A horticultural research station with a small workshop wants to measure how lettuce and other low crops grow, without touching them and without people leaning over the beds. It needs a mobile plant scanner that is pushed along the greenhouse aisle, parked, and then carries its sensors out over the crop. From one parking place it should scan the bed opposite in straight sweeps at several heights, and also aim at the beds ahead and behind. No rails may be laid on the floor or hung from the roof.

The air is humid and warm, with strong sun and dripping water. The bay is shut while the machine works, and the operator stands outside. The bay provides a 230 V, 16 A socket outside its door, and three roof cables: Ethernet, door switch and warning lamp. The station repairs its own equipment with plain machines and ordinary spares. This is a middle-priced product.

The maker is a small special-machine builder with machining, welding and printing of its own, and suppliers for castings, mouldings, sheet work, coating, electronics and drives.

| Need | Target or limit |
|---|---|
| Volume | 2 a year |
| Payload at the scanning end | 8 kg |
| Reach from the aisle's middle | at least 3.5 m |
| Straight sweep | at least 2.5 m, in 30 s |
| Sensor height, bed opposite | from 1.6 m or lower, over at least 0.8 m |
| Aim | at least 80° to each side |
| Sag at full reach | 15 mm at most |
| Tipping safety, parked | at least 1.5 |
| Parked length across the aisle | 2.9 m at most |
| Aisle; crates with crop | 1.6 m wide; 0.6 m high |
| Height parked; working | 2.4 m; 3.2 m at most, without roof cables |
| Mass | 550 kg at most, pushed by two people |
| Supply | 230 V, 1500 W |

**Design reasoning**

## What the long reach asks for

The hard case is the payload at full reach. I allow 6 kg of head structure besides the 8 kg payload, and estimate 16 kg and 28 kg for two moving boom stages. Everything below must carry that moment, in any direction within a half circle. Speed is modest, so stiffness and stability decide the sizes.

## Fitting a 2.5 m sweep into 2.9 m

| Choice | Alternative | Why it loses |
|---|---|---|
| Boom of three members | One sliding member | 2500 stroke + 360 over its guide blocks + 80 for a head hanging in front = 2940 mm, over the limit |
| | Folding arm | A straight sweep needs two joints moving together, and the elbow swings over other beds |
| Screw lift | Hydraulic cylinder | Oil above the crop, and slow sinking during a scan |
| Spindle in two taper roller bearings | Slewing ring | Needs flat machined seats on two weldments; the boom needs a tall column anyway |

Each moving stage travels 1400 mm. The head therefore moves 2800 mm and ends 4005 mm from the turning axis. Parked, the machine measures about 2560 mm across the aisle.

A chain pulls the middle stage. A second chain, running round that stage, is held by the fixed boom and pulls the inner stage at twice the speed. A second motor on the middle stage would add over 5 kg and a moving power cable.

## Turning a boom that lies beside its mast

The boom tubes pass 30 mm from the mast, which keeps the load close to it. The boom can turn only above the mast. The lift screw ends 2110 mm above the floor; raised to 25 mm below the top of its travel, the cradle's underside is at 2135 mm, so it clears by 25 mm. A column on the platform gives this height and holds the bearings about 0.23 m apart.

The boom's moment on the spindle is about 1.2 kN m, or 5.3 kN at each bearing. The 50 mm section below the upper bearing sees 1.2 × 10⁶ / 12 300 = 98 MPa, under a third of normalised C45's yield of about 305 MPa. Fatigue at the notch, where it steps up to 60 mm, must still be worked out.

With 405 kg m² at full reach, stopping from 10°/s in 0.5 s takes 405 × 0.175 / 0.5 = 142 N m, which for that half second is above the worm box's 120 N m rating. Before release, its supplier must confirm 150 N m as a short peak; otherwise the stop must take 0.7 s (101 N m), with drive and limiter set below 120 N m. The drive's peak is set to 150 N m. The 200 W motor with 40:1 and 30:1 reductions could give more, so a limiter slips at 150 N m.

## Holding and lifting about 300 kg

Two 120 × 60 × 6 channels form the mast. Four 101 mm rollers take the platform's overhang. With the boom turned over the mast the moment reverses, so four eccentric rollers preload the opposite flanges. Four more run on the webs.

The lifted mass is estimated at 300 kg, or 2.9 kN; the drive is rated at 3.5 kN. A Tr32 × 6 screw then needs 3500 × 0.0145 × tan 10.9° = 9.8 N m, with friction taken as 0.12. Through a 5:1 worm box at 85 %, that is 2.3 N m from a 2.4 N m motor. The margin is thin and rests on that assumed friction, so the 3.5 kN rating isn't shown until the torque is measured on the greased screw. The estimated load needs 1.9 N m.

The screw hangs from the mast head, so the worm box carries torque only. Its 3.8° lead angle is below the friction angle, so it holds itself; the motor also has a brake.

## Boom guides and sag

At full reach the moment at the front lower blocks is 9.81 × (14 × 3.33 + 16 × 1.90 + 28 × 0.56) = 0.91 kN m. Over 282 mm between blocks this gives 3.2 kN; with 0.6 kN of weight, the two front blocks press on their size 20 rails with 3.8 kN. The head hangs on the near side, so the near rail takes up to three quarters of it. Welding distorts the frames, so the rail seats and block pads are milled afterwards.

The tubes are aluminium to keep weight off the far end. Elasticity along the whole chain, from mast to head, still lets the head sink an estimated 60 mm. A scan of a flat reference gives a correction, but the sag itself remains. Before release, the chain from mast to head must become at least 60 / 15 = 4 times as stiff, with only some 50 kg left under the mass limit. Otherwise the buyer must agree to a boom shimmed to rise toward its head, so that the loaded head ends within 15 mm of level at full reach. The model doesn't have either change yet: it still shows the boom that sags about 60 mm, without shims.

The first chain has 600 N rated and 1000 N peak. Friction and acceleration should need under 200 N. An 08B chain breaks at about 18 kN.

## Seeing the crop

A line laser and a camera sit at opposite ends of a bar below the head. The line is turned 30° from the bar, so 393 mm of spacing gives 393 × sin 30° = 196 mm of sideways view. The head trims by ±10° and is then clamped.

## Making two a year

No piece justifies tooling. Flat blanks, sawn stock and simple turning also let the station replace a part.

| Pieces | Material | Process and what it asks |
|---|---|---|
| Base, platform, cradle | S235 | Laser-cut plate, sawn tube and channel, welded; closed tubes vented |
| Mast channels | S355 | Sawn, drilled in a jig |
| Column, hub | S355 | Turned; column seats bored after welding |
| Spindle, shafts | C45 | Turned, keyways milled |
| Boom stages | Aluminium 6061-T6 | Sawn and laser-cut, welded, seats milled |
| Chain guides | Acetal | Sawn; moving-stage and drive guides in short lengths, return guide in slots, so they can grow in the sun |
| Camera box | PA12 | Powder printed, for its tilted seat and spigot |

Drives, worm boxes, rails, chains, rollers, castors and the control case are bought.

## Leads that move, and a shut bay

A hanging loop serves the lift, a second loop the turret, and an energy chain the inner stage. The three roof cables end in the boom's junction box; they are drawn short, and their slack for lifting and turning has yet to be worked out. Mains passes a 30 mA breaker in the operator station before it reaches any moving lead. The mast and doubling chain are open, so the door switch and stop buttons act on one safety relay, and only the outside station resets it. Position switches interlock lift and turning without the computer.

## Building and servicing

Base first, then mast, screw and carriage. Platform, turret, shelf and cradle follow, then the boom stages from below upward, and last the head and cables. Chain anchors are slotted for timing. The column's bearings take grease through a nipple, and the rollers' eccentrics are adjustable in place.

## Check against the brief

| Target | Verdict |
|---|---|
| Payload 8 kg | To be tested: the loads on spindle, guides and lift are worked out, those on welds, mast and platform arms aren't, and must be before release |
| Reach | Met: 4.0 m |
| Sweep | Met: about 2.7 m between the limit switches; 2.5 m takes about 26 s at 100 mm/s |
| Sensor height | Met: camera at 1.40 to 2.28 m between the limit switches |
| Aim | Met with the lift raised: ±90° between the buffers, and at least ±83° before a limit switch trips |
| Sag 15 mm | Missed: about 60 mm, to be measured; open until everything from mast to head is stiffened or the buyer agrees to shims |
| Tipping | Calculated 2.1 on the feet: 380 × 0.55 against 14 × 3.46 + 16 × 2.03 + 28 × 0.69 kg m; to be tested |
| Parked length | Met: 2.56 m |
| Aisle; crates | Met: 1.42 m with castors swung out; shelf underside at 0.695 m |
| Height | Met: 2.11 m parked, 2.85 m working |
| Mass; pushing | To be weighed: planned at 440 kg, piece sums nearer 500 kg; pushing force to be tested |
| Supply | Met in normal use: lifting takes about 600 W at the motor's shaft (1.9 N m × 314 rad/s), and the 24 V side up to 150 W; all three motors at full rating together would exceed it with their losses, so the control must cap their total power |
| Damp and sun | To be tested; the case is IP54 |
| Price | Not costed |

The main trade-off is turning height; the sag is an open miss. When the boom aims away from the opposite bed, the lift has only its top 25 mm left, so those beds are scanned from one height.

design.py (build123d, millimetres) builds the pieces and their assembly, and ends with product, the parts list, where each made piece names the folder of its shop programs. Its other words: bodies: what moves as one, the first standing still; joins: how the copies of a body hold; joints: a tree, each at 0 in the pose drawn; stops: copies that meet at the end of a range; couples: gears, screws, belts and cables; rolls: how it runs on the floor; springs: their two ends; cables: drawn only; order: each copy with the way it comes from, and how far; show: about six seconds of the product at work; along: threaded on before the wire is fixed; yearly: how many are made in a year; spec: the ratings, loads, sizes and flows of such a product; drives: what moves each axis; tools: tool points with their payload; unit: two parts of one bought reducer or screw. Part 1 of 6:

FILE: design.py
"""Mobile greenhouse plant scanner: screw lift in a channel mast, turret, chain-doubled telescopic boom, laser head.

The turret axis is z, the boom points along +y, the mast stands on the +x side and the aisle runs along x.
"""
import math
from functools import cache

from build123d import *


# ---------------------------------------------------------------- standard sizes
CLEAR = {3: 3.4, 4: 4.5, 5: 5.5, 6: 6.6, 8: 9, 10: 11, 12: 13.5, 16: 17.5}  # ISO 273 clearance holes
PITCH = {3: 0.5, 4: 0.7, 5: 0.8, 6: 1, 8: 1.25, 10: 1.5, 12: 1.75, 16: 2, 20: 2.5, 24: 3}  # metric coarse
CAP = {3: (5.5, 2.5), 4: (7, 3), 5: (8.5, 4), 6: (10, 5), 8: (13, 6), 10: (16, 8)}  # ISO 4762: head, key
HEX = {4: (7, 2.8, 3.2), 5: (8, 3.5, 4.7), 6: (10, 4, 5.2), 8: (13, 5.3, 6.8), 10: (16, 6.4, 8.4), 12: (18, 7.5, 10.8), 16: (24, 10, 14.8), 20: (30, 12.5, 18)}  # flats, head, nut
CIRCLIP = {17: (16.2, 1, 2.3, 3.8, 3.4, 3.3, 1.7), 35: (33, 1.5, 3.9, 5.6, 5, 5, 2.5)}  # DIN 471: groove, thickness, back, lug, lug width, gap, hole
TAPPER, TAPPER_PILOT = 4.2, 3.4  # tapping screws and their pilot holes
VENT = 5  # vent hole in each closed welded tube
EDGE = 0.5  # chamfer on turned edges
SLIP = 0.03  # a slip fit's play, taken off the shaft
SEATED, DOWEL_PRESS, LIGHT_PRESS = 0.04, 0.02, 0.01  # interference of taper rings and stems, of a dowel, of a ball bearing
LOCK_NUT = {4: 5, 5: 6.2, 6: 7, 8: 9.2, 10: 11.4, 12: 14.4}  # lock nuts: height over the collar
WASHER = {6: (6.4, 12, 1.6), 8: (8.4, 16, 1.6), 10: (10.5, 20, 2), 12: (13, 24, 2.5), 16: (17, 30, 3)}  # ISO 7089
SHOULDER = {6: (5, 9.5, 10, 4.5), 10: (8, 13, 16, 7)}  # ISO 7379: thread, its length, head, head's height
CAM_FOLLOWER = {30: (14, 0.6, 15, 11, 12, 25), 35: (18, 0.8, 20, 14, 16, 32.5)}  # KRE: roller's width and lift, eccentric collar and its length, thread, stem
KEY = (8, 7, 4)  # DIN 6885 for 25 mm shafts: width, height, depth in the shaft
BOX_BORE, BOX_CENTRES, BOX_FACE, BOX_HUB = 25, 50, 43.5, 46  # size 50 worm box: bore, centre distance, side faces, hub ends
BOX_SPIGOT, BOX_HOLES, BOX_INPUT = 70, 60, 80  # its spigot, four M8 on a square, motor face
BOX_SEAT = BOX_SPIGOT + 0.4
SERVO = {60: (50, 70, 5, 14), 80: (70, 90, 6, 19)}  # frame: spigot, bolt circle, screw, shaft
CHAIN_PITCH, CHAIN_ROLLER, CHAIN_HIGH, TEETH = 12.7, 8.5, 11.8, 15  # ISO 606 08B-1
CHAIN_R = CHAIN_PITCH / 2 / math.sin(math.pi / TEETH)
CHAIN_W, CHAIN_PIN, LINK_T, LINK_HOLE = 14.6, 4.45, 1.5, 14  # over the outer plates; an attachment link's plate, and its holes from the pins
RAIL_L, RAIL_W, RAIL_PITCH, RAIL_H, RAIL_HEAD, GUIDE_H = 1780, 20, 60, 17.5, 9, 30  # size 20 profile rail; its screws' heads; height over its block
STRIP = (14, 0.3)  # covers the rail's screws
BLOCK_L, BLOCK_HOLES = 78, (32, 36)  # four M5 in a block, across and along
SENSOR_L, SHORT_SENSOR_L, SENSOR_TAIL = 50, 30, 10  # M12 x 1 inductive switches
LIFT_BUFFER, BOOM_BUFFER = (50, 20, 10, 28), (40, 30, 8, 23)  # diameter, height, stud and its length
SMALL_WAY, HEAD_WAY, LARGE_WAY, ARM_WAY = 16, 25, 40, 60  # holes for cable bushes

# ---------------------------------------------------------------- base
CASTOR_H, CASTOR_D, CASTOR_TRAIL, CASTOR_HOLES = 195, 160, 55, (105, 80)
PAD_T = 12
BASE_TUBE = (50, 80, 3)
SILL_X, SILL_L, SILL_Y = -620, 1580, 470
CASTOR_Y = 550  # outside the sills, so that a foot reaches the brake pedals
FRAME_Z = CASTOR_H + PAD_T
FRAME_TOP = FRAME_Z + BASE_TUBE[1]
CROSS_X = (-380, 260, 460, 720)
CROSS_L = 2 * SILL_Y - BASE_TUBE[0]
SWIVEL_X, FIXED_X = CROSS_X[3], CROSS_X[0]
FOOT_X, FOOT_RAISED, FOOT_LUG_T = (-585, 925), 15, 20
BEARER_Z, BEARER_T = 220, 10
BALLAST_X, BALLAST, BALLAST_COUNT, BALLAST_HOLES = -60, (400, 380, 12), 2, (300, 300)
HANDLE_D, HANDLE_WALL, HANDLE_Y, HANDLE_Z = 30, 3, 250, 980
STOP_BOX, STOP_HOLES, STOP_PLATE_T = (80, 80, 120), 64, 3
HANDLE_STOP = (CROSS_X[3], 150, HANDLE_Z + HANDLE_D / 2)
INLET_Y, INLET_T, INLET_GLANDS = -150, 6, [(-20, 30), (20, 30)]  # the station's leads come aboard here
STATION, STATION_AT, STATION_WAYS = (200, 150, 120), (1250, INLET_Y), [(-20, 35), (20, 35)]  # it stands outside the bay; its 15 m leads are drawn short
PLUG_D, PLUG_AT = 50, (1520, -20)

# ---------------------------------------------------------------- mast and lift
MAST_X, MAST_Y, MAST_TOP = 360, 315, 2070
CHANNEL = (120, 60, 6)
MAST_FOOT_Y, MAST_FOOT_HOLES = MAST_Y - CHANNEL[1] / 2, (80, 120)
MAST_Z = FRAME_TOP + 2 * PAD_T
MAST_TIE_Z, MAST_TIE_T = (750, 1720), 8
LIFT, SLEW_LIFT = (-530, 370), 345  # at SLEW_LIFT the cradle swings 25 above the mast
CHEEK_Y, CHEEK_T, CHEEK_Z, CHEEK_DEEP = 250, 12, (1105, 1680), 106
FACE_X, FACE_T, FACE_Y, FACE_Z = 282, 12, (-345, CHEEK_Y), (1285, 1485)
CHEEK_X = FACE_X + FACE_T
TOP_BAR_Z = (1660, 1730)
TRACK = CHANNEL[0] / 2 - CHANNEL[2]  # from the mast's middle to each flange
ROLLER_D, ROLLER_W, ROLLER_BORE, ROLLER_Y = 101, 30, 35, 272
ROLLER_X, ROLLER_Z = TRACK - ROLLER_D / 2, (1215, 1575)  # the boom's weight presses the lower pair on the far flanges and the upper pair on the near ones
ROW_SIDE = (1, -1)  # the flange that each pair runs on
COUNTER_D, COUNTER_Z, COUNTER_LUG_T, COUNTER_NUT_WAY = 35, (1143, 1642), 15, 36  # their eccentrics preload the other flange
COUNTER_X = TRACK - COUNTER_D / 2
FOLLOWER_D, FOLLOWER_Z = 30, (1135, 1655)  # their eccentrics take out the side play
FOLLOWER_Y = MAST_Y - CHANNEL[2] - FOLLOWER_D / 2
LUG_X, LUG_T = 18, 12
DRIVE_SHELF_T = 10
DRIVE_SHELF_Z = CHEEK_Z[0] + LIFT[0] - LIFT_BUFFER[1] - DRIVE_SHELF_T
LIFT_BOX_Z = DRIVE_SHELF_Z - BOX_FACE
BUFFER_PAD, LIFT_BUFFER_Y = (56, 44, 12), 222
SWITCH_LEAD = 8  # a roller stub trips its switch 9 before the height that it stands for
LIFT_SENSOR_Z = (ROLLER_Z[0] + LIFT[0] - SWITCH_LEAD, ROLLER_Z[1] + SLEW_LIFT + SWITCH_LEAD, ROLLER_Z[1] + LIFT[1] + SWITCH_LEAD)  # bottom, slew release, top
DISTRIBUTOR_Y, LOOP_AT, LOOP_T, LOOP_REACH = 200, (385, 900), 6, 37
MAST_HEAD_T, MAST_HEAD_HOLES, HEAD_LUG_T = 20, (70, 670), 15
THRUST_Z, THRUST_HOLES, THRUST_FLANGE, THRUST_CAP_T = MAST_TOP + MAST_HEAD_T, 64, 10, 3
THRUST_BEARING_W = 20.6  # 3205
THRUST_SEAT_Z = THRUST_Z + THRUST_FLANGE - THRUST_BEARING_W
NUT_PLATE_T, NUT_HOLES, NUT_BOSS, NUT_FLANGE = 12, 50, 46, 90
NUT_FLOAT, NUT_SCREW = 1.5, (10, 16)  # the nut carries the plate, and slides under it into line with the screw
NUT_Z = FACE_Z[1] - NUT_PLATE_T
SCREW_D, SCREW_LEAD, LIFT_GEAR = 32, 6, 5  # Tr32 x 6 to ISO 2904: root 25 and nut bore 26, so the nuts pass over the 25 journals
SCREW_Z = LIFT_BOX_Z - 42
SCREW_FLOAT = 5  # the screw hangs from the mast head: its lower shoulder stays this far above the worm box's hub
COVER_Z = (LIFT_BOX_Z + BOX_HUB, NUT_Z - 45)
GUARD_T, GUARD_W, GUARD_Z = 6, 210, (1400, 1850)

# ---------------------------------------------------------------- platform, shelf and case
BEAM = (140, 60, 4)
BEAM_X, BEAM_Y, BEAM_Z = -70, (-785, 80), 1295
BEAM_TOP = BEAM_Z + BEAM[0]
BEAM_MID = BEAM_Z + BEAM[0] / 2
BACK_T = 12
ARM_Y = (-281, 70)
ARM_L = FACE_X - BACK_T - BEAM_X
PLATFORM_BOLTS = [(y, z) for y in (-311, 35, 100) for z in (1325, 1405)]
DECK_T = 12
DECK_Z = BEAM_TOP + DECK_T
POST_X, POST_T, POST_Y, POST_TOP = BEAM_X - BEAM[1], 10, (-45, 70), 1645
NIPPLE_Z = 1605
REACTION, REACTION_T, BOSS_T = (-137, 1372), 5, 10  # bolt of the slew box's torque arm
SHELF_TUBE, SHELF_Z = (50, 50, 3), 1250
SHELF_TOP = SHELF_Z + SHELF_TUBE[1] / 2
SHELF_X, SHELF_NEAR_Y, SHELF_FAR_Y = (-103, 192), (-1070, -310), (-1165, -290)
SHELF_TIE_L = SHELF_X[1] - SHELF_X[0] - SHELF_TUBE[0]
SHELF_BOLTS = [(SHELF_X[0], -752), (SHELF_X[0], -345), (SHELF_X[1], -318)]
SHELF_TIE_Y, SHELF_ARM_Y, SADDLE_Y = -560, (-965, -700), -745
SHELF_LOOP_Y, DECK_DISTRIBUTOR = -540, (190, 65)
TRAY_T, TRAY_X, TRAY_Y = 2, (20, 420), (-1040, -640)
CASE, CASE_WALL, CASE_SEAM = (340, 290, 420), 4, 262
CASE_AT = (40, -795, SHELF_TOP + TRAY_T)
CASE_BOLTS = [(x, y) for x in (60, 230) for y in (-55, 25)]
ENTRY, ENTRY_WAY, ENTRY_HOLES, ENTRY_AT = (58, 147, 17), (36, 112), (32, 130), [(150, 120), (212, 120)]  # size 24 cable entry frames
GROMMETS = [(u, v) for v in (-42, -21, 0, 21, 42) for u in (-10, 10)]
ENTRY_CABLES = [{"boom control": 10, "slew motor": 8, "turret switches": 6, "reach motor": 10, "site data": 6, "slew encoder": 6, "spindle encoder": 6, "reach encoder": 6,
                 "cradle earth": 6, "head data": 6},
                {"mast earth": 6, "lift encoder": 6, "shelf stop": 6, "station": 8, "blank": 0, "mast switches": 6, "lift motor": 9, "mains": 9, "deck earth": 6, "handle stop": 6}]
FAN, FAN_HOLES, FAN_WAY = (120, 25), 105, 114
AIR_IN, AIR_OUT = (-15, 95), (125, 315)  # low in the lid and high in the far wall, so the air rises through the drives' fins
VENT_HOOD, VENT_T, VENT_SLOTS, VENT_GASKET = (140, 32), 4, (86, 6, 8), (126, 5, 2, 1)  # slots: length, width, pitch; gasket: size, width, groove, squeeze
SEAL_T = 1  # sealing washers under the screws that pass the case's walls
LID_X = CASE[0] - 12
CASE_SIDE = CASE[1] / 2 - 10
CASE_GRIP_Z = (148, 308)
SHELF_STOP = (372, -996, SHELF_TOP + TRAY_T)
PANEL, PANEL_X, PANEL_HOLES = (250, 380, 4), 14, (230, 360)
PANEL_ROW, PANEL_EARS = 85, 170
PANEL_UNITS = {"Lift drive": -95, "Slew drive": -41, "Reach drive": 13, "Power supply": 58, "Computer": 98}
DIN_V, DIN_HOLES = -58, 220
BOARD, BOARD_V, BOARD_LIFT = (180, 70, 1.6), -145, 8
BOARD_HOLES = [(u, v) for u in (-85, 0, 85) for v in (-30, 30)]
BOARD_SCREWS = [(u, BOARD_V + v) for u, v in BOARD_HOLES]
PLUGS = {"24 V": (70, 26), "safety": (52, 26), "fan": (35, 26), "head": (20, 26), "lift brake": (-62, 26), "slew brake": (-40, 26), "reach brake": (-18, 26),
         "lift signals": (-62, -26), "slew signals": (-24, -26), "reach signals": (24, -26), "mast switches": (28, -8), "turret switches": (64, -8), "boom switches": (64, -26)}
EARTH_AT = (108, -125)

# ---------------------------------------------------------------- turret
SLEW, SLEW_GEAR, SLEW_PLANETARY = (-90, 90), 30, 40
TURRET_FOOT_T, TURRET_BOLT_R = 15, 75
COLUMN_D, COLUMN_RIM, COLUMN_PILOT, COLUMN_BORE = 115, 124, 105, 82
COLUMN_Z = (DECK_Z - 8, 1715)
TURRET_Z = DECK_Z + TURRET_FOOT_T
LOWER_BEARING, UPPER_BEARING, SEAL = (50, 90, 21.75, 20, 17), (60, 95, 23, 23, 17.5), (80, 100, 10)  # 30210, 32012
LOWER_SEAT_Z, UPPER_SEAT_Z = 1475, 1679
SLEW_BOX_Z = 1380
LIMITER_L, END_WASHER_T = 22, 5  # the slew box's slip clutch stands out below its hub
LIMITER_Z = SLEW_BOX_Z - BOX_HUB - LIMITER_L
SPINDLE_Z = LIMITER_Z + 2
ENCODER, ENCODER_HOLES, ENCODER_POST, ENCODER_PLATE_T = (44, 18), 34, 50, 3  # reads a magnet in the spindle's bolt
ENCODER_Z = SLEW_BOX_Z - BOX_FACE - REACTION_T - ENCODER_POST
ENCODER_POSTS = [(s * BOX_HOLES / 2, s * BOX_HOLES / 2) for s in (-1, 1)]
HUB_D, HUB_Z, HUB_FLANGE, HUB_KEY = 180, (1722, 1790), 18, (18, 11, 7)
HUB_CAP, HUB_CAP_R, HUB_PLAY = (80, 20), 17, 0.08  # three M12 clamp the hub on the spindle's collar
WEB_T = 12
INDEX_PIN, INDEX_R, INDEX_ANGLE = (6, 45), 80, 90  # one pin passes three switches: limit, centre, limit
SLEW_SWITCHES = [INDEX_ANGLE + turn for turn in (SLEW[0], 0, SLEW[1])]
STOP_R, STOP_ANGLE, STOP_LUG_Z, STOP_LUG_T = 125, 45, 1672, 20  # the slew's buffer stands behind the column
SLEW_BUFFER, SLEW_BUFFER_Z, STRIKER = (25, 50, 40), 1742, (40, 45, 20)
STRIKER_LEAD = math.degrees(math.asin((SLEW_BUFFER[1] + STRIKER[2]) / 2 / STOP_R))
STRIKER_ANGLES = (STOP_ANGLE - SLEW[0] + STRIKER_LEAD, STOP_ANGLE - SLEW[1] - STRIKER_LEAD)
SWITCH_LUG_Z, SWITCH_LUG_T, LUG_NECK = 1694, 8, 36
LOCK_Y, LOCK_BOSS_D, LOCK_BOSS_Z = -215, 70, (1570, 1645)
LOCK_CUP_Z, LOCK_GAP, LOCK_STEM = (1682, 1728), 1, 20
LEVER_Z, LEVER_HOLE, LEVER_ANGLE, KNOB = 1545, 12.1, 138, (40, 17)  # the ball, and its middle over its flat
LOCK_Z = LEVER_Z - 13
TURRET_BOLTS = [(TURRET_BOLT_R * math.cos(a), TURRET_BOLT_R * math.sin(a)) for a in (math.radians(22.5 + 45 * k) for k in range(8))]
TOE_BOLTS = [(-28, -262), (28, -262)]
HUB_CAP_BOLTS = [(HUB_CAP_R * math.cos(a), HUB_CAP_R * math.sin(a)) for a in map(math.radians, (60, 180, 300))]

# ---------------------------------------------------------------- cradle
BOOM_Z = 2055
CRADLE_T = 10
CRADLE_Z = HUB_Z[1] + CRADLE_T
CRADLE_X, CRADLE_Y, CRADLE_WALL, CRADLE_TOP, CRADLE_LEAN = 110, (-325, 120), 6, 1915, 17
SEAT = (130, 100, 10)
SEAT_BOLT_X, SEAT_BOLT_Y = 150, 30
CROSS_BAR, CROSS_BAR_L, CROSS_BAR_Y = (120, 40, 4), 540, (-385, 700)
CROSS_BAR_Z = BOOM_Z - SEAT[2] - CROSS_BAR[1]
STRUT, STRUT_Z, STRUT_RISE, STRUT_PLATE = (60, 60, 3), 1838, 15, 8
STRUT_END = CROSS_BAR_Y[1] - CROSS_BAR[0] / 2 - STRUT_PLATE
UPRIGHT, UPRIGHT_AT = (80, 40, 4), (-200, -55)
HANGER_Y, HANGER_Z = 515, 1840
CRADLE_GLANDS, CRADLE_GLAND = [(-200, 60), (-158, 45)], 32  # M32 x 1.5
GLAND_INSERT = {0: 10, -8.5: 6, 8.5: 6}  # place and size of its three holes
PEG, PEG_AT = (16, 35), (-205, -97)

# ---------------------------------------------------------------- boom; s runs from a stage's rear end
BOOM_X, BOOM_Y = 225, -1160
STROKE, EXTENDED = 1400, 155  # of each moving stage
REACH = (-EXTENDED, STROKE - EXTENDED)
FIXED, MIDDLE, INNER = (90, 90, 3), (50, 80, 3, 4), (70, 70, 3)
FIXED_L, MIDDLE_L, INNER_L = 1960, 1820, 1880
MIDDLE_Y, INNER_Y = -920, -850
FIXED_TOP = BOOM_Z + FIXED[1]
RAIL_SEAT, RAIL_SEAT_T, BLOCK_PAD, SKIM = 30, 8, (50, 60, 4), 2  # bars welded on, then milled level and parallel on each frame
STAGE_GAP = RAIL_SEAT_T + GUIDE_H + BLOCK_PAD[2]
MIDDLE_Z = FIXED_TOP + STAGE_GAP
MIDDLE_TOP = MIDDLE_Z + MIDDLE[1]
INNER_Z = MIDDLE_TOP + STAGE_GAP
INNER_TOP = INNER_Z + INNER[1]
NEAR_X, INSIDE_X = -BOOM_X - FIXED[0] / 2, -BOOM_X + FIXED[0] / 2
RAIL_S = (MIDDLE_L - RAIL_L) / 2
RAIL_Y = (MIDDLE_Y + RAIL_S - EXTENDED, MIDDLE_Y + RAIL_S)  # the rear ends of the lower and upper rails; holes and blocks count from there
RAIL_HOLES = [RAIL_L / 2 + RAIL_PITCH * (k - RAIL_L // RAIL_PITCH / 2) for k in range(RAIL_L // RAIL_PITCH + 1)]
OVERRUN = 10  # rail that is left at each end when the buffers are met
BLOCK_AT = (EXTENDED + OVERRUN + BLOCK_L / 2, EXTENDED + RAIL_L - STROKE - OVERRUN - BLOCK_L / 2)
BLOCK_SCREWS = [(i * BLOCK_HOLES[0] / 2, s + j * BLOCK_HOLES[1] / 2) for s in BLOCK_AT for i in (-1, 1) for j in (-1, 1)]
FLAT_T = 8  # aluminium ties, straps and pads
TIE_Y = (-850, CROSS_BAR_Y[0], UPRIGHT_AT[1], CROSS_BAR_Y[1])
SHAFT_Y, SHAFT_Z, SHAFT_X, REACH_GEAR = -670, 2112, (-368, -110), 30
BRACKET_T = 8
BRACKET_X = NEAR_X - FLAT_T - BRACKET_T
REACH_BOX_X = BRACKET_X - BOX_FACE
PAD_HOLES = 50
BOX_PAD_Y, BOX_PAD_Z = (-750, -575), 2100
BRACKET_Y, BRACKET_W, BRACKET_PAD_Z, BRACKET_TOP, BRACKET_BOTTOM = (457, 742), 105, 2122, 2283, (2098, 2069)
HOOD_Y, HOOD_Z, HOOD_DEEP, HOOD_T = (-830, -685), (2192, 2295), 58, 3
REACH_SENSOR_Y = (-720, 457, 715)
SWITCH_PLATE, SWITCH_PLATE_HOLES = (46, 66, 3), 48
BEARING_HOLES = 75
DRIVE_CHAIN_X, DRIVE_LINKS, IDLER_T = -135, 254, 12
DRIVE_SPAN = (DRIVE_LINKS - TEETH) / 2 * CHAIN_PITCH
DOUBLER_LINKS, DOUBLER_X = 274, -263
DOUBLER_S, DOUBLER_Z = RAIL_Y[0] + BLOCK_AT[0] - MIDDLE_Y, MIDDLE_Z + MIDDLE[1] / 2
DOUBLER_SPAN = (DOUBLER_LINKS - TEETH) / 2 * CHAIN_PITCH
DRIVE_LINK_Y = SHAFT_Y + 17.5 * CHAIN_PITCH
FIXED_LINK_Y = MIDDLE_Y + DOUBLER_S + DOUBLER_SPAN - 20.5 * CHAIN_PITCH
INNER_LINK_Y = MIDDLE_Y + DOUBLER_S + 19.5 * CHAIN_PITCH
ANCHOR, ANCHOR_LUG, ANCHOR_HOLES, ANCHOR_SLIDE = (50, 6), (50, 30, 15), 26, 6  # a link is screwed to each anchor, whose slots time the stages
ANCHOR_REACH = DOUBLER_Z - CHAIN_R - FIXED_TOP  # from a chain to the face that carries its lug
ANCHOR_SLOT = ANCHOR_REACH - ANCHOR_LUG[1] / 2
GUIDE_T, GUIDE_R = 12, CHAIN_R - CHAIN_HIGH / 2
GUIDE_SAG, GUIDE_DROOP = 1, 5  # room under a chain's upper run, and over the lower run that the fixed boom holds
GUIDE_COUNT, GUIDE_JOINT, GUIDE_SCREWS, GUIDE_HOLE = 4, 3, 200, 5  # acetal grows in the sun, so each guide is laid in short lengths
SIDE_GUIDE, SIDE_GUIDE_S, DRIVE_GUIDE, DRIVE_GUIDE_Y = (20, 385), 116, (60, 325), -600
RETURN_Y, RETURN_SCREW_X, CHAIN_COVER_T = (-720, 890), 170, 2
RETURN_SCREW, RETURN_SLOT = (6, 16), (12, 6.4)  # the return guide is pinned at its middle screw and slides under the other two
MIDDLE_TIE, MIDDLE_TIE_S = (50, 50, 3), (300, DRIVE_LINK_Y - MIDDLE_Y, 1360, 1650)
MIDDLE_TIE_Z = SHAFT_Z + CHAIN_R + ANCHOR_REACH + MIDDLE_TIE[1] / 2
BUFFER_X, BUFFER_PAIR, BUFFER_OUT, STOP_T, STOP_W = 80, 50, 44, 12, 100  # two buffers back to back for each stage
STAGE_STRIKER_H = 112
FLAG_S = 375
TROUGH, TROUGH_X, TROUGH_L, TROUGH_S = (50, 25, 3), -75, 1550, 230
STRAP_W, STRAP_S, CLIP_X = 70, (15, 580, 1030, 1480), -165
DUCT, DUCT_Z, DUCT_SLOTS, DUCT_Y = (28, 32, 1.5), BOOM_Z - 6, 28, ((-1030, -790), (-420, 680))
JUNCTION, JUNCTION_AT, JUNCTION_HOLES = (130, 65, 90), (-95, BOOM_Y + 33), 100
JUNCTION_FRONT, JUNCTION_SIDE, JUNCTION_BACK, JUNCTION_NECK = (-45, -15, 15, 45), (22, 45, 68), (-20, 20), 14  # a gland for each cable
FEED_HOLE_Y, FEED_POST_Y, CLEAT_Y = (-1086, -760), -830, -1055
BUNDLE_TIES, BUNDLE_WAY = [(345, -892, 2348), (490, -1085, 2390), (540, -1152, 2405)], (1, -1.33, 0.3)  # along the overhead cables
STRAP_BOLTS = [(i * BOOM_X, j * 15) for i in (-1, 1) for j in (-1, 1)]
COVER_Y, COVER_T, COVER_SCREW_Y = (-1090, -445), 2, (-1060, -770, -475)
LEAD_CLIP_Y, LEAD_CLIP_Z = (300, 75, -90, -215), 2104
P_CLIP, LEAD_CLIP = (10, 18, 6.4), (4, 10, 4.5)  # bore, from screw to bore, hole
NOSE_SLOPE, NOSE_DROP, NOSE_T = 42, 135, 3
NOSE_S = INNER_L + 20

# ---------------------------------------------------------------- head
HEAD, HEAD_Y, HEAD_Z = (120, 80, 3), 1515, (2030, 2360)
HEAD_BACK = HEAD_Y + HEAD[1] / 2
OUTRIGGER, OUTRIGGER_Y = (50, 30, 3), 900
OUTRIGGER_TOP = INNER_TOP + OUTRIGGER[1]
SPLITTER_Y, SPLITTER_EARS = 1210, 140
ANTENNA, SHIELD_WAY = (-50, 0), (45, 70)
PIVOT_Z, PIVOT_D, TRIM_R, TRIM = 2320, 10, 80, 10
CHASSIS_T, CHASSIS_SCREWS = 10, 70
CHASSIS_Y = HEAD[1] / 2 - HEAD[2] - CHASSIS_T / 2
PROCESSOR_Z, PROCESSOR_EARS = 2150, 130
HOSE_Z = 2060
SCAN_BAR, SCAN_BAR_X = (50, 50, 3), (-330, -70)
SCAN_BAR_Z = HEAD_Z[0] - FLAT_T - SCAN_BAR[1] / 2
LASER_X, LASER_LUG_T, LASER_FLAT = -32, 6, 8
LASER_SKEW = 30  # its line lies across the boom, this far off the bar: the reach sweeps it at any height, and the camera sees it from 196 aside
CAMERA_BOX, CAMERA_WALL, CAMERA_TILT = (150, 67, 43), 3, 12
WINDOW = (-95, 17.5, -73)
CAMERA_LID_SCREWS = [(-140, 33), (-10, 33), (-140, -70)]

BASE_EARTH, MAST_EARTH, DECK_EARTH, CRADLE_EARTH, BOOM_EARTH = (250, 0), (30, -150), (200, -272), (-135, -20), (20, 0)  # studs

UP, DOWN, PX, MX, PY, MY = (0, 0, 1), (0, 0, -1), (1, 0, 0), (-1, 0, 0), (0, 1, 0), (0, -1, 0)
BASED, HUNG = (Align.CENTER, Align.CENTER, Align.MIN), (Align.CENTER, Align.CENTER, Align.MAX)
ALONG_Y = Plane((0, 0, 0), PX, MY).rotated((0, 0, 180))


# ================================================================ sketches and features
def grid(a, b, at=(0, 0)):
    return [(at[0] + i * a / 2, at[1] + j * b / 2) for i in (-1, 1) for j in (-1, 1)]


def polar(r, angle):
    return r * math.cos(math.radians(angle)), r * math.sin(math.radians(angle))


def tan(angle):
    return math.tan(math.radians(angle))


def rectangle(u0, u1, v0, v1):
    return [(u0, v0), (u1, v0), (u1, v1), (u0, v1)]


def centred(w, h):
    return rectangle(-w / 2, w / 2, -h / 2, h / 2)


def outline(corners, r=0, plane=Plane.XY):
    with BuildSketch(plane, mode=Mode.PRIVATE) as sketch:
        with BuildLine():
            Polyline(*corners, close=True)
        make_face()
        if r:
            fillet(sketch.vertices(), r)
    return sketch.sketch


def box_section(plane, w, h, wall, r=None):
    r = r or 2 * wall
    with BuildSketch(plane, mode=Mode.PRIVATE) as sketch:
        RectangleRounded(w, h, r)
        RectangleRounded(w - 2 * wall, h - 2 * wall, r - wall, mode=Mode.SUBTRACT)
    return sketch.sketch


def channel_section(plane, w, h, wall):
    """Its back lies on the plane's x axis and its flanges point along the plane's y."""
    return outline([(-w / 2, 0), (w / 2, 0), (w / 2, h), (w / 2 - wall, h), (w / 2 - wall, wall), (wall - w / 2, wall), (wall - w / 2, h), (-w / 2, h)], plane=plane)


def folded_section(w, h, t, far_side=True):
    """Sheet on z = 0 from y = 0 to w, folded up h at y = 0 and, as a U, at y = w; inner radius t."""
    with BuildSketch(Plane.YZ, mode=Mode.PRIVATE) as sketch:
        span = w if far_side else 2 * w
        with Locations((span / 2, h)):
            RectangleRounded(span, 2 * h, 2 * t)
            RectangleRounded(span - 2 * t, 2 * h - 2 * t, t, mode=Mode.SUBTRACT)
        Rectangle(w, h, align=(Align.MIN, Align.MIN), mode=Mode.INTERSECT)
    return sketch.sketch


def drill(points, way, d, depth):
    """Holes of diameter d, from each point along way."""
    with Locations([Location(Plane(p, z_dir=way)) for p in points]):
        Cylinder(d / 2, depth, align=BASED, mode=Mode.SUBTRACT)


def tap_blind(points, way, d, depth):
    """Blind tapped holes; the core drill goes three pitches deeper."""
    drill(points, way, d, depth)
    drill(points, way, d - PITCH[d], depth + 3 * PITCH[d])


def plate(corners, t, holes=None, r=0, windows=()):
    """A flat piece on z = 0. holes: {diameter: centres}; windows: the corners of each cut-out."""
    with BuildPart() as piece:
        extrude(outline(corners, r), t, dir=UP)
        for window in windows:
            extrude(outline(window, 10), t, dir=UP, mode=Mode.SUBTRACT)
        for d, centres in (holes or {}).items():
            drill([(*c, 0) for c in centres], UP, d, t)
    return piece.part


def contour(steps, inside=False):
    """(radius, z) along a row of (diameter, length) steps from z = 0, with each outer edge chamfered."""
    side, points, z = -1 if inside else 1, [], 0
    for k, (d, length) in enumerate(steps):
        r = d / 2
        free = [j in (-1, len(steps)) or (side * (d - steps[j][0]) > 3 and steps[j][1] > 2) for j in (k - 1, k + 1)]
        points += [(r - side * EDGE, z), (r, z + EDGE)] if free[0] else [(r, z)]
        z += length
        points += [(r, z - EDGE), (r - side * EDGE, z)] if free[1] else [(r, z)]
    return points


def half_section(outside, inside=None):
    points = contour(outside)
    back = contour(inside, True)[::-1] if inside else [(0, points[-1][1]), (0, 0)]
    return outline(points + back, plane=Plane.XZ)


def turned(outside, inside=None):
    with BuildPart() as piece:
        revolve(half_section(outside, inside), Axis.Z)
    return piece.part


def keyway(r, z, length, w, depth):
    """A round-ended keyway in the +x side of a shaft of radius r, its middle at z."""
    with BuildSketch(Plane((r - depth, 0, z), UP, PX), mode=Mode.PRIVATE) as slot:
        SlotOverall(length, w)
    extrude(slot.sketch, depth, mode=Mode.SUBTRACT)


def facing(point, way, x=None):
    return Location(Plane(point, x_dir=x, z_dir=way))


def side_on(x, y=0, z=0):
    """A flat piece's x and y lie along the product's y and z, and its thickness along +x."""
    return facing((x, y, z), PX, PY)


def end_on(y, x=0, z=0):
    """A flat piece's x and y lie along the product's x and z, and its thickness along -y."""
    return facing((x, y, z), MY, PX)


# ================================================================ base
def make_sill():
    with BuildPart() as sill:
        extrude(box_section(Plane.YZ, *BASE_TUBE), SILL_L)
    return sill.part


def make_cross_tube():
    with BuildPart() as tube:
        extrude(box_section(ALONG_Y, *BASE_TUBE), CROSS_L)
        drill([(0, CROSS_L / 2, 0)], DOWN, VENT, BASE_TUBE[1])
    return tube.part


def make_castor_pad():
    return plate(rectangle(-75, 75, SILL_Y - CASTOR_Y - 20, 57), PAD_T, {10: grid(*CASTOR_HOLES)}, r=8)


def make_foot_lug():
    return plate(rectangle(-32, 32, SILL_Y - CASTOR_Y - 20, 35), FOOT_LUG_T, {20: [(0, 0)]}, r=8)


def make_ballast_bearer():
    x0, x1 = CROSS_X[0] + BASE_TUBE[0] / 2, CROSS_X[1] - BASE_TUBE[0] / 2
    return plate(rectangle(x0 - BALLAST_X, x1 - BALLAST_X, -30, 30), BEARER_T, {CLEAR[12]: [(s * BALLAST_HOLES[0] / 2, 0) for s in (-1, 1)], 4: [BASE_EARTH]})


def make_ballast_plate():
    with BuildPart() as ballast:
        with BuildSketch():
            RectangleRounded(*BALLAST[:2], 15)
            with Locations((-165, 0), (165, 0)):  # hand holds
                SlotOverall(110, 30, rotation=90, mode=Mode.SUBTRACT)
        extrude(amount=BALLAST[2])
        drill([(*p, 0) for p in grid(*BALLAST_HOLES)], UP, CLEAR[12], BALLAST[2])
    return ballast.part


def make_mast_seat():
    return plate(centred(230, 180), PAD_T, {CLEAR[16]: grid(*MAST_FOOT_HOLES)}, r=8)


def make_handle_leg():
    length = HANDLE_Z - FRAME_TOP
    with BuildPart() as leg:
        with BuildSketch():
            Circle(HANDLE_D / 2)
            Circle(HANDLE_D / 2 - HANDLE_WALL, mode=Mode.SUBTRACT)
        extrude(amount=length + HANDLE_D)
        split(bisect_by=Plane((0, 0, length), z_dir=(0, 1, 1)), keep=Keep.BOTTOM)
        drill([(0, 0, 60)], PY, VENT, HANDLE_D)
    return leg.part


def make_handle_grip():
    with BuildPart() as grip:
        with BuildSketch(Plane.XZ):
            Circle(HANDLE_D / 2)
            Circle(HANDLE_D / 2 - HANDLE_WALL, mode=Mode.SUBTRACT)
        extrude(amount=HANDLE_Y + HANDLE_D, both=True)
        for s in (-1, 1):
            split(bisect_by=Plane((0, s * HANDLE_Y, 0), z_dir=(0, s, -1)), keep=Keep.BOTTOM)
    return grip.part


def make_stop_plate():
    return plate(centred(90, 90), STOP_PLATE_T, {CLEAR[5]: [(s * STOP_HOLES / 2, 0) for s in (-1, 1)]}, r=8)


def make_inlet_plate():
    return plate(rectangle(-45, 45, 0, 52), INLET_T, {20: INLET_GLANDS}, r=3)  # M20 x 1.5


# ================================================================ mast
def make_mast_channel():
    with BuildPart() as channel:
        extrude(channel_section(Plane.XY, *CHANNEL), MAST_TOP - MAST_Z, dir=UP)
        drill([(0, 0, z - MAST_Z) for z in LIFT_SENSOR_Z], PY, 12, CHANNEL[2])  # M12 x 1 for the limit switches
    return channel.part


def make_mast_foot():
    return plate(centred(150, 170), PAD_T, {CLEAR[16]: grid(*MAST_FOOT_HOLES)}, r=8)


def make_mast_tie():
    return plate(centred(2 * MAST_Y - 20, 80), MAST_TIE_T, {4: [(DISTRIBUTOR_Y + s * SPLITTER_EARS / 2, 0) for s in (-1, 1)]}, r=3)


def make_loop_bracket():
    """Holds an end of the lift's hanging cables, which are tied to it."""
    return plate(rectangle(-50, 35, -33, LOOP_REACH), LOOP_T, {LARGE_WAY: [(0, 0)], 8: [(-36, -15), (-36, 15)]}, r=4)


def make_drive_shelf():
    w, half = TRACK - 0.5, MAST_Y - CHANNEL[2]
    holes = {BOX_SEAT: [(0, 0)], CLEAR[8]: grid(BOX_HOLES, BOX_HOLES), LIFT_BUFFER[2]: [(0, s * LIFT_BUFFER_Y) for s in (-1, 1)], 4: [MAST_EARTH]}
    return plate(rectangle(-w, w, -half, half), DRIVE_SHELF_T, holes, r=3)


def make_head_lug():
    return plate(rectangle(-55, 55, MAST_Y - MAST_HEAD_HOLES[1] / 2, 17), HEAD_LUG_T, {10: [(s * MAST_HEAD_HOLES[0] / 2, 0) for s in (-1, 1)]})


def make_mast_head():
    holes = {BOX_SEAT: [(0, 0)], CLEAR[10]: grid(*MAST_HEAD_HOLES), 8: grid(THRUST_HOLES, THRUST_HOLES), LIFT_BUFFER[2]: [(0, s * LIFT_BUFFER_Y) for s in (-1, 1)]}
    return plate(centred(CHANNEL[0], MAST_HEAD_HOLES[1] + 34), MAST_HEAD_T, holes, r=8)


THRUST_OUTSIDE = [(BOX_SPIGOT, MAST_HEAD_T), (112, THRUST_FLANGE)]
THRUST_INSIDE = [(46, THRUST_SEAT_Z - MAST_TOP), (52 - LIGHT_PRESS, THRUST_BEARING_W)]  # K7 seat of a 3205 bearing


def make_thrust_housing():
    with BuildPart() as housing:
        revolve(half_section(THRUST_OUTSIDE, THRUST_INSIDE), Axis.Z)
        drill([(*p, MAST_HEAD_T) for p in grid(THRUST_HOLES, THRUST_HOLES)], UP, CLEAR[8], THRUST_FLANGE)
    return housing.part


def make_thrust_cap():
    """Keeps the bearing in its seat when the carriage lands on its buffers."""
    with BuildPart() as cap:
        Cylinder(THRUST_OUTSIDE[1][0] / 2, THRUST_CAP_T, align=BASED)
        drill([(0, 0, 0)], UP, THRUST_INSIDE[0][0], THRUST_CAP_T)
        drill([(*p, 0) for p in grid(THRUST_HOLES, THRUST_HOLES)], UP, CLEAR[8], THRUST_CAP_T)
    return cap.part


# ================================================================ carriage
def make_face_plate():
    return plate(rectangle(*FACE_Y, *FACE_Z), FACE_T, {12: PLATFORM_BOLTS}, r=3)


def make_carriage_rib():
    """Backs the face plate where the platform presses on it."""
    x0, half = CHEEK_X - MAST_X, CHEEK_Y - CHEEK_T
    return plate([(x0, -half), (0, -half), (-48, -45), (-48, 45), (0, half), (x0, half)], NUT_PLATE_T)


def make_top_bar():
    """The notch lets a side roller into its lug."""
    (y0, y1), (z0, z1), half = FACE_Y, TOP_BAR_Z, FOLLOWER_D / 2 + 3
    notch = [(-FOLLOWER_Y + s * half, z) for s, z in ((-1, z0), (-1, FOLLOWER_Z[1] + half), (1, FOLLOWER_Z[1] + half), (1, z0))]
    return plate([(y0, z0), *notch, (y1, z0), (y1, z1), (y0, z1)], FACE_T, r=3)


def make_carriage_cheek():
    x0, x1 = CHEEK_X - MAST_X, CHEEK_X + CHEEK_DEEP - MAST_X
    holes = {30.3: [(side * ROLLER_X, z) for side, z in zip(ROW_SIDE, ROLLER_Z)], COUNTER_NUT_WAY: [(-side * COUNTER_X, z) for side, z in zip(ROW_SIDE, COUNTER_Z)]}
    return plate(rectangle(x0, x1, *CHEEK_Z), CHEEK_T, holes, r=3, windows=[rectangle(x0 + 28, x1 - 28, 1300, 1440)])


def make_buffer_pad():
    """Lies flush with a cheek's end, so that the buffer meets a flat face."""
    return plate(centred(*BUFFER_PAD[:2]), BUFFER_PAD[2])


def make_nut_plate():
    x0, half = CHEEK_X - MAST_X, CHEEK_Y - CHEEK_T
    corners = [(x0, -half), (0, -half), (50, -60), (50, 60), (0, half), (x0, half)]
    return plate(corners, NUT_PLATE_T, {NUT_BOSS + 2 * NUT_FLOAT: [(0, 0)], NUT_SCREW[0] + 2 * NUT_FLOAT: grid(NUT_HOLES, NUT_HOLES)})


def make_follower_lug():
    return plate(rectangle(CHEEK_Y - FOLLOWER_Y, 12.5, -22, 22), LUG_T, {CAM_FOLLOWER[FOLLOWER_D][2]: [(0, 0)]})  # H7 for the KRE30 collar


def make_counter_lug():
    return plate(rectangle(-30, COUNTER_D / 2 - 2.5, -35, 35), COUNTER_LUG_T, {CAM_FOLLOWER[COUNTER_D][2]: [(0, 0)]}, r=3)  # H7 for the KRE35 collar


STUB = [(30, CHEEK_T), (45, ROLLER_Y - CHEEK_Y), (ROLLER_BORE, ROLLER_W), (33, 1.6), (ROLLER_BORE, 3)]  # DIN 471 groove


def make_roller_stub():
    return turned(STUB)


def make_guard_frame():
    y1, (z0, z1) = FACE_Y[0], GUARD_Z
    return plate(rectangle(y1 - GUARD_W, y1, z0, z1), GUARD_T, {25: [(y1 - 160, z0 + 40)]}, r=3, windows=[rectangle(y1 - GUARD_W + 20, y1 - 100, z0 + 90, z1 - 25)])


# ================================================================ platform and shelf
def make_beam():
    with BuildPart() as beam:
        extrude(channel_section(Plane((0, 0, 0), UP, MY), *BEAM), BEAM_Y[1] - BEAM_Y[0], dir=PY)
        drill([(0, REACTION[0] - BEAM_Y[0], REACTION[1] - BEAM_MID)], MX, CLEAR[12], BEAM[2])
        drill([(x - BEAM_X, y - BEAM_Y[0], -BEAM[0] / 2) for x, y in SHELF_BOLTS[:2]], UP, CLEAR[10], BEAM[2])
    return beam.part


def make_platform_arm():
    bolt = SHELF_BOLTS[2][0] - BEAM_X
    with BuildPart() as arm:
        extrude(channel_section(Plane((0, 0, 0), DOWN, PX), *BEAM), ARM_L, dir=PX)
        drill([(x, ARM_Y[0] - SHELF_BOLTS[2][1], -BEAM[0] / 2) for x in (bolt, ARM_L - bolt)], UP, CLEAR[10], BEAM[2])
        drill([(ARM_L / 2, 0, 0)], PY, ARM_WAY, BEAM[2])  # cable way
    return arm.part


def make_back_plate():
    corners = rectangle(ARM_Y[0] - BEAM[1] - 4, ARM_Y[1] + BEAM[1] + 4, BEAM_Z - 6, BEAM_TOP)
    return plate(corners, BACK_T, {CLEAR[12]: PLATFORM_BOLTS}, windows=[rectangle(-230, -20, 1325, 1400)])


def make_deck():
    y0, y1, x1 = ARM_Y[0] - 20, ARM_Y[1] + 30, FACE_X - 4
    corners = rectangle(BEAM_X - 35, x1, y0, y1)
    ears = [(DECK_DISTRIBUTOR[0] + s * SPLITTER_EARS / 2, DECK_DISTRIBUTOR[1]) for s in (-1, 1)]
    return plate(corners, DECK_T, {COLUMN_PILOT + 0.4: [(0, 0)], 10: TURRET_BOLTS + TOE_BOLTS, 4: [DECK_EARTH, *ears]}, r=8, windows=[rectangle(115, 235, y0 + 60, y1 - 70)])


def make_post():
    y0, y1 = POST_Y
    corners = [(y0, BEAM_Z), (y1, BEAM_Z), (y1, POST_TOP - 60), (y1 + 50, POST_TOP - 52), (y1 + 50, POST_TOP - 8), (y1, POST_TOP), (y0, POST_TOP)]
    return plate(corners, POST_T, {14: [(0, NIPPLE_Z)], 22: [(y1 + 25, POST_TOP - 29)]}, r=3)


def make_reaction_boss():
    with BuildPart() as boss:
        Cylinder(27, BOSS_T, align=BASED)
        drill([(0, 0, 0)], UP, CLEAR[12], BOSS_T)
    return boss.part


def make_cable_saddle():
    return plate([(-35, 0), (35, 0), (25, 32), (-25, 32)], 8, {14: [(0, 16)]})


ARM_TAB, ARM_RIM, ARM_EDGE = 56, 52, 22
ARM_BOLT_Z = REACTION[1] - (SLEW_BOX_Z - BOX_FACE - REACTION_T)


def make_torque_arm():
    """Under the slew box; x runs along the beam's web, y away from it."""
    axis, bolt = -BEAM_X, -REACTION[0]
    with BuildPart() as arm:
        extrude(folded_section(axis + ARM_RIM, ARM_BOLT_Z + ARM_EDGE, REACTION_T, far_side=False).moved(Pos(bolt - ARM_TAB / 2, 0, 0)), ARM_TAB)
        extrude(outline(rectangle(-ARM_RIM, bolt, ARM_EDGE, axis + ARM_RIM)), REACTION_T, dir=UP)
        drill([(0, axis, 0)], UP, BOX_SEAT, REACTION_T)
        drill([(*p, 0) for p in grid(BOX_HOLES, BOX_HOLES, (0, axis))], UP, CLEAR[8], REACTION_T)
        drill([(bolt, 0, ARM_BOLT_Z)], PY, CLEAR[12], REACTION_T)
    return arm.part


def make_encoder_plate():
    """Lies across the slew box's diagonal."""
    span = math.dist(*ENCODER_POSTS)
    holes = {CLEAR[8]: [(s * span / 2, 0) for s in (-1, 1)], CLEAR[4]: [(0, s * ENCODER_HOLES / 2) for s in (-1, 1)]}
    return plate(centred(span + 22, ENCODER[0] + 4), ENCODER_PLATE_T, holes, r=10)


def shelf_bolt_holes(ys):
    """The bolt goes in from below, and its head bears inside the tube."""
    drill([(0, y, 0) for y in ys], UP, CLEAR[10], SHELF_TUBE[1])
    drill([(0, y, 0) for y in ys], DOWN, 18, SHELF_TUBE[1])


def make_shelf_near_rail():
    y0, y1 = SHELF_NEAR_Y
    with BuildPart() as rail:
        extrude(box_section(ALONG_Y, *SHELF_TUBE), y1 - y0)
        split(bisect_by=Plane((0, SHELF_TUBE[0] / 2, 0), z_dir=(-1, 1, 0)))
        shelf_bolt_holes([y - y0 for _, y in SHELF_BOLTS[:2]])
    return rail.part


def make_shelf_far_rail():
    y0, y1 = SHELF_FAR_Y
    with BuildPart() as rail:
        extrude(box_section(ALONG_Y, *SHELF_TUBE), y1 - y0)
        shelf_bolt_holes([SHELF_BOLTS[2][1] - y0])
    return rail.part


def make_shelf_end():
    with BuildPart() as tube:
        extrude(box_section(Plane.YZ, *SHELF_TUBE), SHELF_TIE_L + SHELF_TUBE[0])
        split(bisect_by=Plane((SHELF_TUBE[0] / 2, 0, 0), z_dir=(1, -1, 0)))
    return tube.part


def make_shelf_tie():
    with BuildPart() as tube:
        extrude(box_section(Plane.YZ, *SHELF_TUBE), SHELF_TIE_L)
        drill([(SHELF_TIE_L / 2, 0, 0)], DOWN, VENT, SHELF_TUBE[1])
    return tube.part


def make_shelf_cap():
    return plate(centred(SHELF_TUBE[0] - 2, SHELF_TUBE[1] - 2), 3, r=5)


def make_shelf_spacer():
    return plate(centred(44, 60), BEAM_Z - SHELF_TOP, {18: [(0, 0)]}, r=5)


def make_case_tray():
    holes = {CLEAR[6]: [(CASE_AT[0] + x, CASE_AT[1] + y) for x, y in CASE_BOLTS], CLEAR[5]: [(SHELF_STOP[0] + s * STOP_HOLES / 2, SHELF_STOP[1]) for s in (-1, 1)]}
    return plate(rectangle(*TRAY_X, *TRAY_Y), TRAY_T, holes, r=10)


def make_panel():
    ears = [(u, PANEL_ROW + s * PANEL_EARS / 2) for u in PANEL_UNITS.values() for s in (-1, 1)]
    holes = {CLEAR[5]: grid(*PANEL_HOLES), 4: ears + [(s * DIN_HOLES / 2, DIN_V) for s in (-1, 1)] + [EARTH_AT], 3: BOARD_SCREWS}
    return plate(centred(*PANEL[:2]), PANEL[2], holes, r=6)


def make_interface_board():
    return plate(centred(*BOARD[:2]), BOARD[2], {3.2: BOARD_HOLES})


# ================================================================ turret
def make_turret_foot():
    toe = TOE_BOLTS[0][1] - 30
    with BuildPart() as foot:
        with BuildSketch():
            Circle(TURRET_BOLT_R + 17)
            with Locations((0, toe / 2)):
                RectangleRounded(92, -toe, 10)
        extrude(amount=TURRET_FOOT_T)
        drill([(0, 0, 0)], UP, COLUMN_PILOT + 0.4, TURRET_FOOT_T)
        drill([(*p, 0) for p in TURRET_BOLTS + TOE_BOLTS], UP, CLEAR[10], TURRET_FOOT_T)
    return foot.part


COLUMN_OUTSIDE = [(COLUMN_PILOT, TURRET_Z - COLUMN_Z[0]), (COLUMN_D, COLUMN_Z[1] - TURRET_Z - 12), (COLUMN_RIM, 12)]
COLUMN_INSIDE = [(LOWER_BEARING[1] - SEATED, LOWER_SEAT_Z - COLUMN_Z[0]), (COLUMN_BORE, UPPER_SEAT_Z - LOWER_SEAT_Z),
                 (UPPER_BEARING[1] - SEATED, COLUMN_Z[1] - UPPER_SEAT_Z - SEAL[2]), (SEAL[1], SEAL[2])]  # P7 seats


def make_column():
    with BuildPart() as column:
        revolve(half_section(COLUMN_OUTSIDE, COLUMN_INSIDE), Axis.Z)
        drill([(0, 0, NIPPLE_Z - COLUMN_Z[0])], MX, 10, COLUMN_D)  # M10 x 1 for the grease pipe
    return column.part


def make_turret_web():
    """Stiffens the column and carries the lock's boss."""
    y0, y1, z0 = -COLUMN_D / 2, LOCK_Y + LOCK_BOSS_D / 2, LOCK_BOSS_Z[0]
    corners = [(y0, TURRET_Z), (-288, TURRET_Z), (-278, z0 - 50), (y1 + 30, z0 - 50), (y1 + 30, z0), (y1, z0), (y1, z0 + 70), (y0, z0 + 70)]
    return plate(corners, WEB_T)


def column_lug(reach, eye, t, hole):
    """Fits round the column and points along +x; its neck leaves the way free to the foot's bolts."""
    with BuildPart() as lug:
        with BuildSketch():
            Rectangle(reach, LUG_NECK, align=(Align.MIN, Align.CENTER))
            with Locations((reach, 0)):
                Circle(eye / 2)
            Circle(COLUMN_D / 2, mode=Mode.SUBTRACT)
        extrude(amount=t)
        drill([(reach, 0, 0)], UP, hole, t)
    return lug.part


STOP_POST = [(30, STOP_LUG_T), (40, SLEW_BUFFER_Z - STOP_LUG_Z - STOP_LUG_T), (SLEW_BUFFER[0] - SLIP, SLEW_BUFFER[2] + 2)]


def make_switch_lug():
    return column_lug(INDEX_R, LUG_NECK, SWITCH_LUG_T, 12)  # M12 x 1


def make_stop_lug():
    return column_lug(STOP_R, 60, STOP_LUG_T, STOP_POST[0][0] + 0.3)


def make_stop_post():
    return turned(STOP_POST)


COLLAR_Z = UPPER_SEAT_Z + UPPER_BEARING[2]

SPINDLE = [(BOX_BORE - SLIP, SLEW_BOX_Z + BOX_HUB - SPINDLE_Z), (40, COLUMN_Z[0] - SLEW_BOX_Z - BOX_HUB), (LOWER_BEARING[0], UPPER_SEAT_Z - COLUMN_Z[0] - 4),
           (UPPER_BEARING[0] + SEATED, UPPER_BEARING[2] + 4), (SEAL[0], HUB_Z[0] - COLLAR_Z), (UPPER_BEARING[0] - HUB_PLAY, HUB_Z[1] - HUB_Z[0] - 2)]
SPINDLE_THREAD = 18  # M50 x 1.5 for the KM10 nut
SPINDLE_KEYS = [(BOX_BORE / 2, SLEW_BOX_Z - SPINDLE_Z, 50, KEY[0], KEY[2]), (UPPER_BEARING[0] / 2, sum(HUB_Z) / 2 - SPINDLE_Z, 56, HUB_KEY[0], HUB_KEY[2])]


def make_spindle():
    with BuildPart() as spindle:
        revolve(half_section(SPINDLE), Axis.Z)
        for r, z, length, w, depth in SPINDLE_KEYS:
            keyway(r + 1, z, length, w, depth + 1)
        tap_blind([(0, 0, 0)], UP, 10, 20)
        tap_blind([(*p, sum(length for _, length in SPINDLE)) for p in HUB_CAP_BOLTS], DOWN, 12, 22)
    return spindle.part


HUB_OUTSIDE = [(COLUMN_D, HUB_Z[1] - HUB_Z[0] - HUB_FLANGE), (HUB_D, HUB_FLANGE)]
HUB_INSIDE = [(UPPER_BEARING[0], HUB_Z[1] - HUB_Z[0])]
HUB_KEYWAY = UPPER_BEARING[0] / 2 + 4.4


def make_hub():
    high = HUB_Z[1] - HUB_Z[0]
    with BuildPart() as hub:
        revolve(half_section(HUB_OUTSIDE, HUB_INSIDE), Axis.Z)
        extrude(outline(rectangle(0, HUB_KEYWAY, -HUB_KEY[0] / 2, HUB_KEY[0] / 2)), high, dir=UP, mode=Mode.SUBTRACT)
        drill([(*p, high) for p in TURRET_BOLTS], DOWN, 10, HUB_FLANGE)
        drill([(*polar(INDEX_R, INDEX_ANGLE), high)], DOWN, INDEX_PIN[0] - DOWEL_PRESS, HUB_FLANGE)
    return hub.part


def make_hub_cap():
    with BuildPart() as cap:
        revolve(half_section([HUB_CAP]), Axis.Z)
        drill([(*p, 0) for p in HUB_CAP_BOLTS], UP, CLEAR[12], HUB_CAP[1])
    return cap.part


def make_end_washer():
    with BuildPart() as washer:
        Cylinder(20, END_WASHER_T, align=BASED)
        drill([(0, 0, 0)], UP, CLEAR[10], END_WASHER_T)
    return washer.part


LOCK_BOSS = [(LOCK_BOSS_D, LOCK_BOSS_Z[1] - LOCK_BOSS_Z[0])]
LOCK_SCREW = [(LOCK_STEM, 30), (24, LOCK_CUP_Z[0] - LOCK_Z - 30), (LOCK_STEM + SEATED, 22)]  # M24 between the stems
LOCK_CUP = [(75, LOCK_CUP_Z[1] - LOCK_CUP_Z[0])]
LOCK_PAD = [(LOCK_STEM + SEATED, 22), (56, 38), (36, HUB_Z[1] - LOCK_GAP - LOCK_CUP_Z[1] - 38)]
LEVER = [(10, 13), (7.5, 3), (12, LOCK_STEM - 3), (14, 90), (7.5, 3), (10, 13)]  # M10 and its relief at both ends; it fits from either side of the stem
LEVER_L = sum(length for _, length in LEVER)


def make_lock_boss():
    with BuildPart() as boss:
        revolve(half_section(LOCK_BOSS), Axis.Z)
        drill([(0, 0, 0)], UP, 24, LOCK_BOSS[0][1])
    return boss.part


def make_lock_screw():
    with BuildPart() as screw:
        revolve(half_section(LOCK_SCREW), Axis.Z)
        drill([(-LOCK_STEM, 0, LEVER_Z - LOCK_Z)], PX, LEVER_HOLE, 2 * LOCK_STEM)
    return screw.part


def make_lock_cup():
    return turned(LOCK_CUP, [(LOCK_STEM, LOCK_CUP[0][1])])


def make_lock_pad():
    return turned(LOCK_PAD)


def make_lock_lever():
    return turned(LEVER)


# ================================================================ cradle
def make_cradle_plate():
    x, (y0, y1), (ux, uy) = CRADLE_X + 8, CRADLE_Y, UPRIGHT_AT
    corners = [(-x, y0 - 6), (x, y0 - 6), (x, y1 + 12), (-x, y1 + 12), (ux - 52, uy + 125), (ux - 52, uy - 35), (-x, uy - 110)]
    holes = {HUB_CAP[0] + 0.8: [(0, 0)], CLEAR[10]: TURRET_BOLTS, 14: [UPRIGHT_AT], CRADLE_GLAND: CRADLE_GLANDS, 4: [CRADLE_EARTH]}
    return plate(corners, CRADLE_T, holes, r=8)


def make_slew_striker():
    return plate(rectangle(STOP_R - 25, STOP_R - 25 + STRIKER[0], 0, STRIKER[1]), STRIKER[2])


def make_cradle_peg():
    return make_disc(*PEG)


def make_cradle_cheek():
    (y0, y1), lean = CRADLE_Y, tan(CRADLE_LEAN)
    top = y0 - lean * (CROSS_BAR_Z - CRADLE_Z)
    corners = [(y1, CRADLE_Z), (y0, CRADLE_Z), (top, CROSS_BAR_Z), (top + 55, CROSS_BAR_Z), (top + 55 + lean * (CROSS_BAR_Z - CRADLE_TOP) + 25, CRADLE_TOP), (y1, CRADLE_TOP)]
    return plate(corners, CRADLE_WALL)


def make_cradle_rear_wall():
    x = CRADLE_X - CRADLE_WALL
    return plate(rectangle(-x, x, 3, 210), CRADLE_WALL, windows=[rectangle(-62, 62, 100, 195)])


def make_cradle_front_wall():
    x = CRADLE_X - CRADLE_WALL
    return plate(rectangle(-x, x, CRADLE_Z, CRADLE_TOP), STRUT_PLATE, {12: [(0, STRUT_Z)]})


STRUT_L = (STRUT_END - CRADLE_Y[1]) / math.cos(math.radians(STRUT_RISE))


def make_strut():
    way = (0, 1, -tan(STRUT_RISE))
    with BuildPart() as strut:
        extrude(box_section(ALONG_Y.offset(-20), *STRUT), STRUT_L + 40)
        split(bisect_by=Plane((0, 0, 0), z_dir=way))
        split(bisect_by=Plane((0, STRUT_L, 0), z_dir=way), keep=Keep.BOTTOM)
    return strut.part


def make_strut_lug():
    return plate(rectangle(-45, 45, CROSS_BAR_Z - 72, CROSS_BAR_Z + 30), STRUT_PLATE, r=6)


def make_strut_gusset():
    return plate([(0, 0), (0, -62), (70, -45), (108, -10), (108, 0)], STRUT_PLATE)


def make_cable_hanger():
    return plate(rectangle(-15, 15, 0, 115), 6, {14: [(0, 16)]}, r=5)


def make_cross_bar():
    with BuildPart() as bar:
        extrude(box_section(Plane.YZ, *CROSS_BAR), CROSS_BAR_L / 2, both=True)
        drill([(*p, 0) for p in grid(2 * SEAT_BOLT_X, 2 * SEAT_BOLT_Y)], UP, CLEAR[10], CROSS_BAR[1])  # room for the bolts' tips
    return bar.part


def make_bar_cap():
    return plate(centred(CROSS_BAR[0] - 3, CROSS_BAR[1] - 3), 3, r=6)


def make_upright():
    with BuildPart() as tube:
        extrude(box_section(Plane.XY, *UPRIGHT), BOOM_Z - SEAT[2] - CRADLE_Z)
    return tube.part


def make_boom_seat():
    holes = {10: [(0, s * SEAT_BOLT_Y) for s in (-1, 1)], 12: [(RETURN_SCREW_X - SEAT_BOLT_X, 0)]}  # the middle hole takes the tip of a guide's screw
    return plate(rectangle(-20, SEAT[0] - 20, -SEAT[1] / 2, SEAT[1] / 2), SEAT[2], holes, r=5)


# ================================================================ boom
def rail_holes(high, rail):
    """In a tube's top: room for the tap under each hole of the rail's seat."""
    drill([(0, rail + s, high / 2) for s in RAIL_HOLES], DOWN, 8, 5)


def under_holes():
    """In a fixed tube's floor, for the rear strap and the under cover."""
    drill([(0, JUNCTION_AT[1] - BOOM_Y + y, 0) for _, y in STRAP_BOLTS[:2]], DOWN, CLEAR[8], FIXED[1])
    drill([(0, y - BOOM_Y, 0) for y in COVER_SCREW_Y], DOWN, TAPPER_PILOT, FIXED[1])
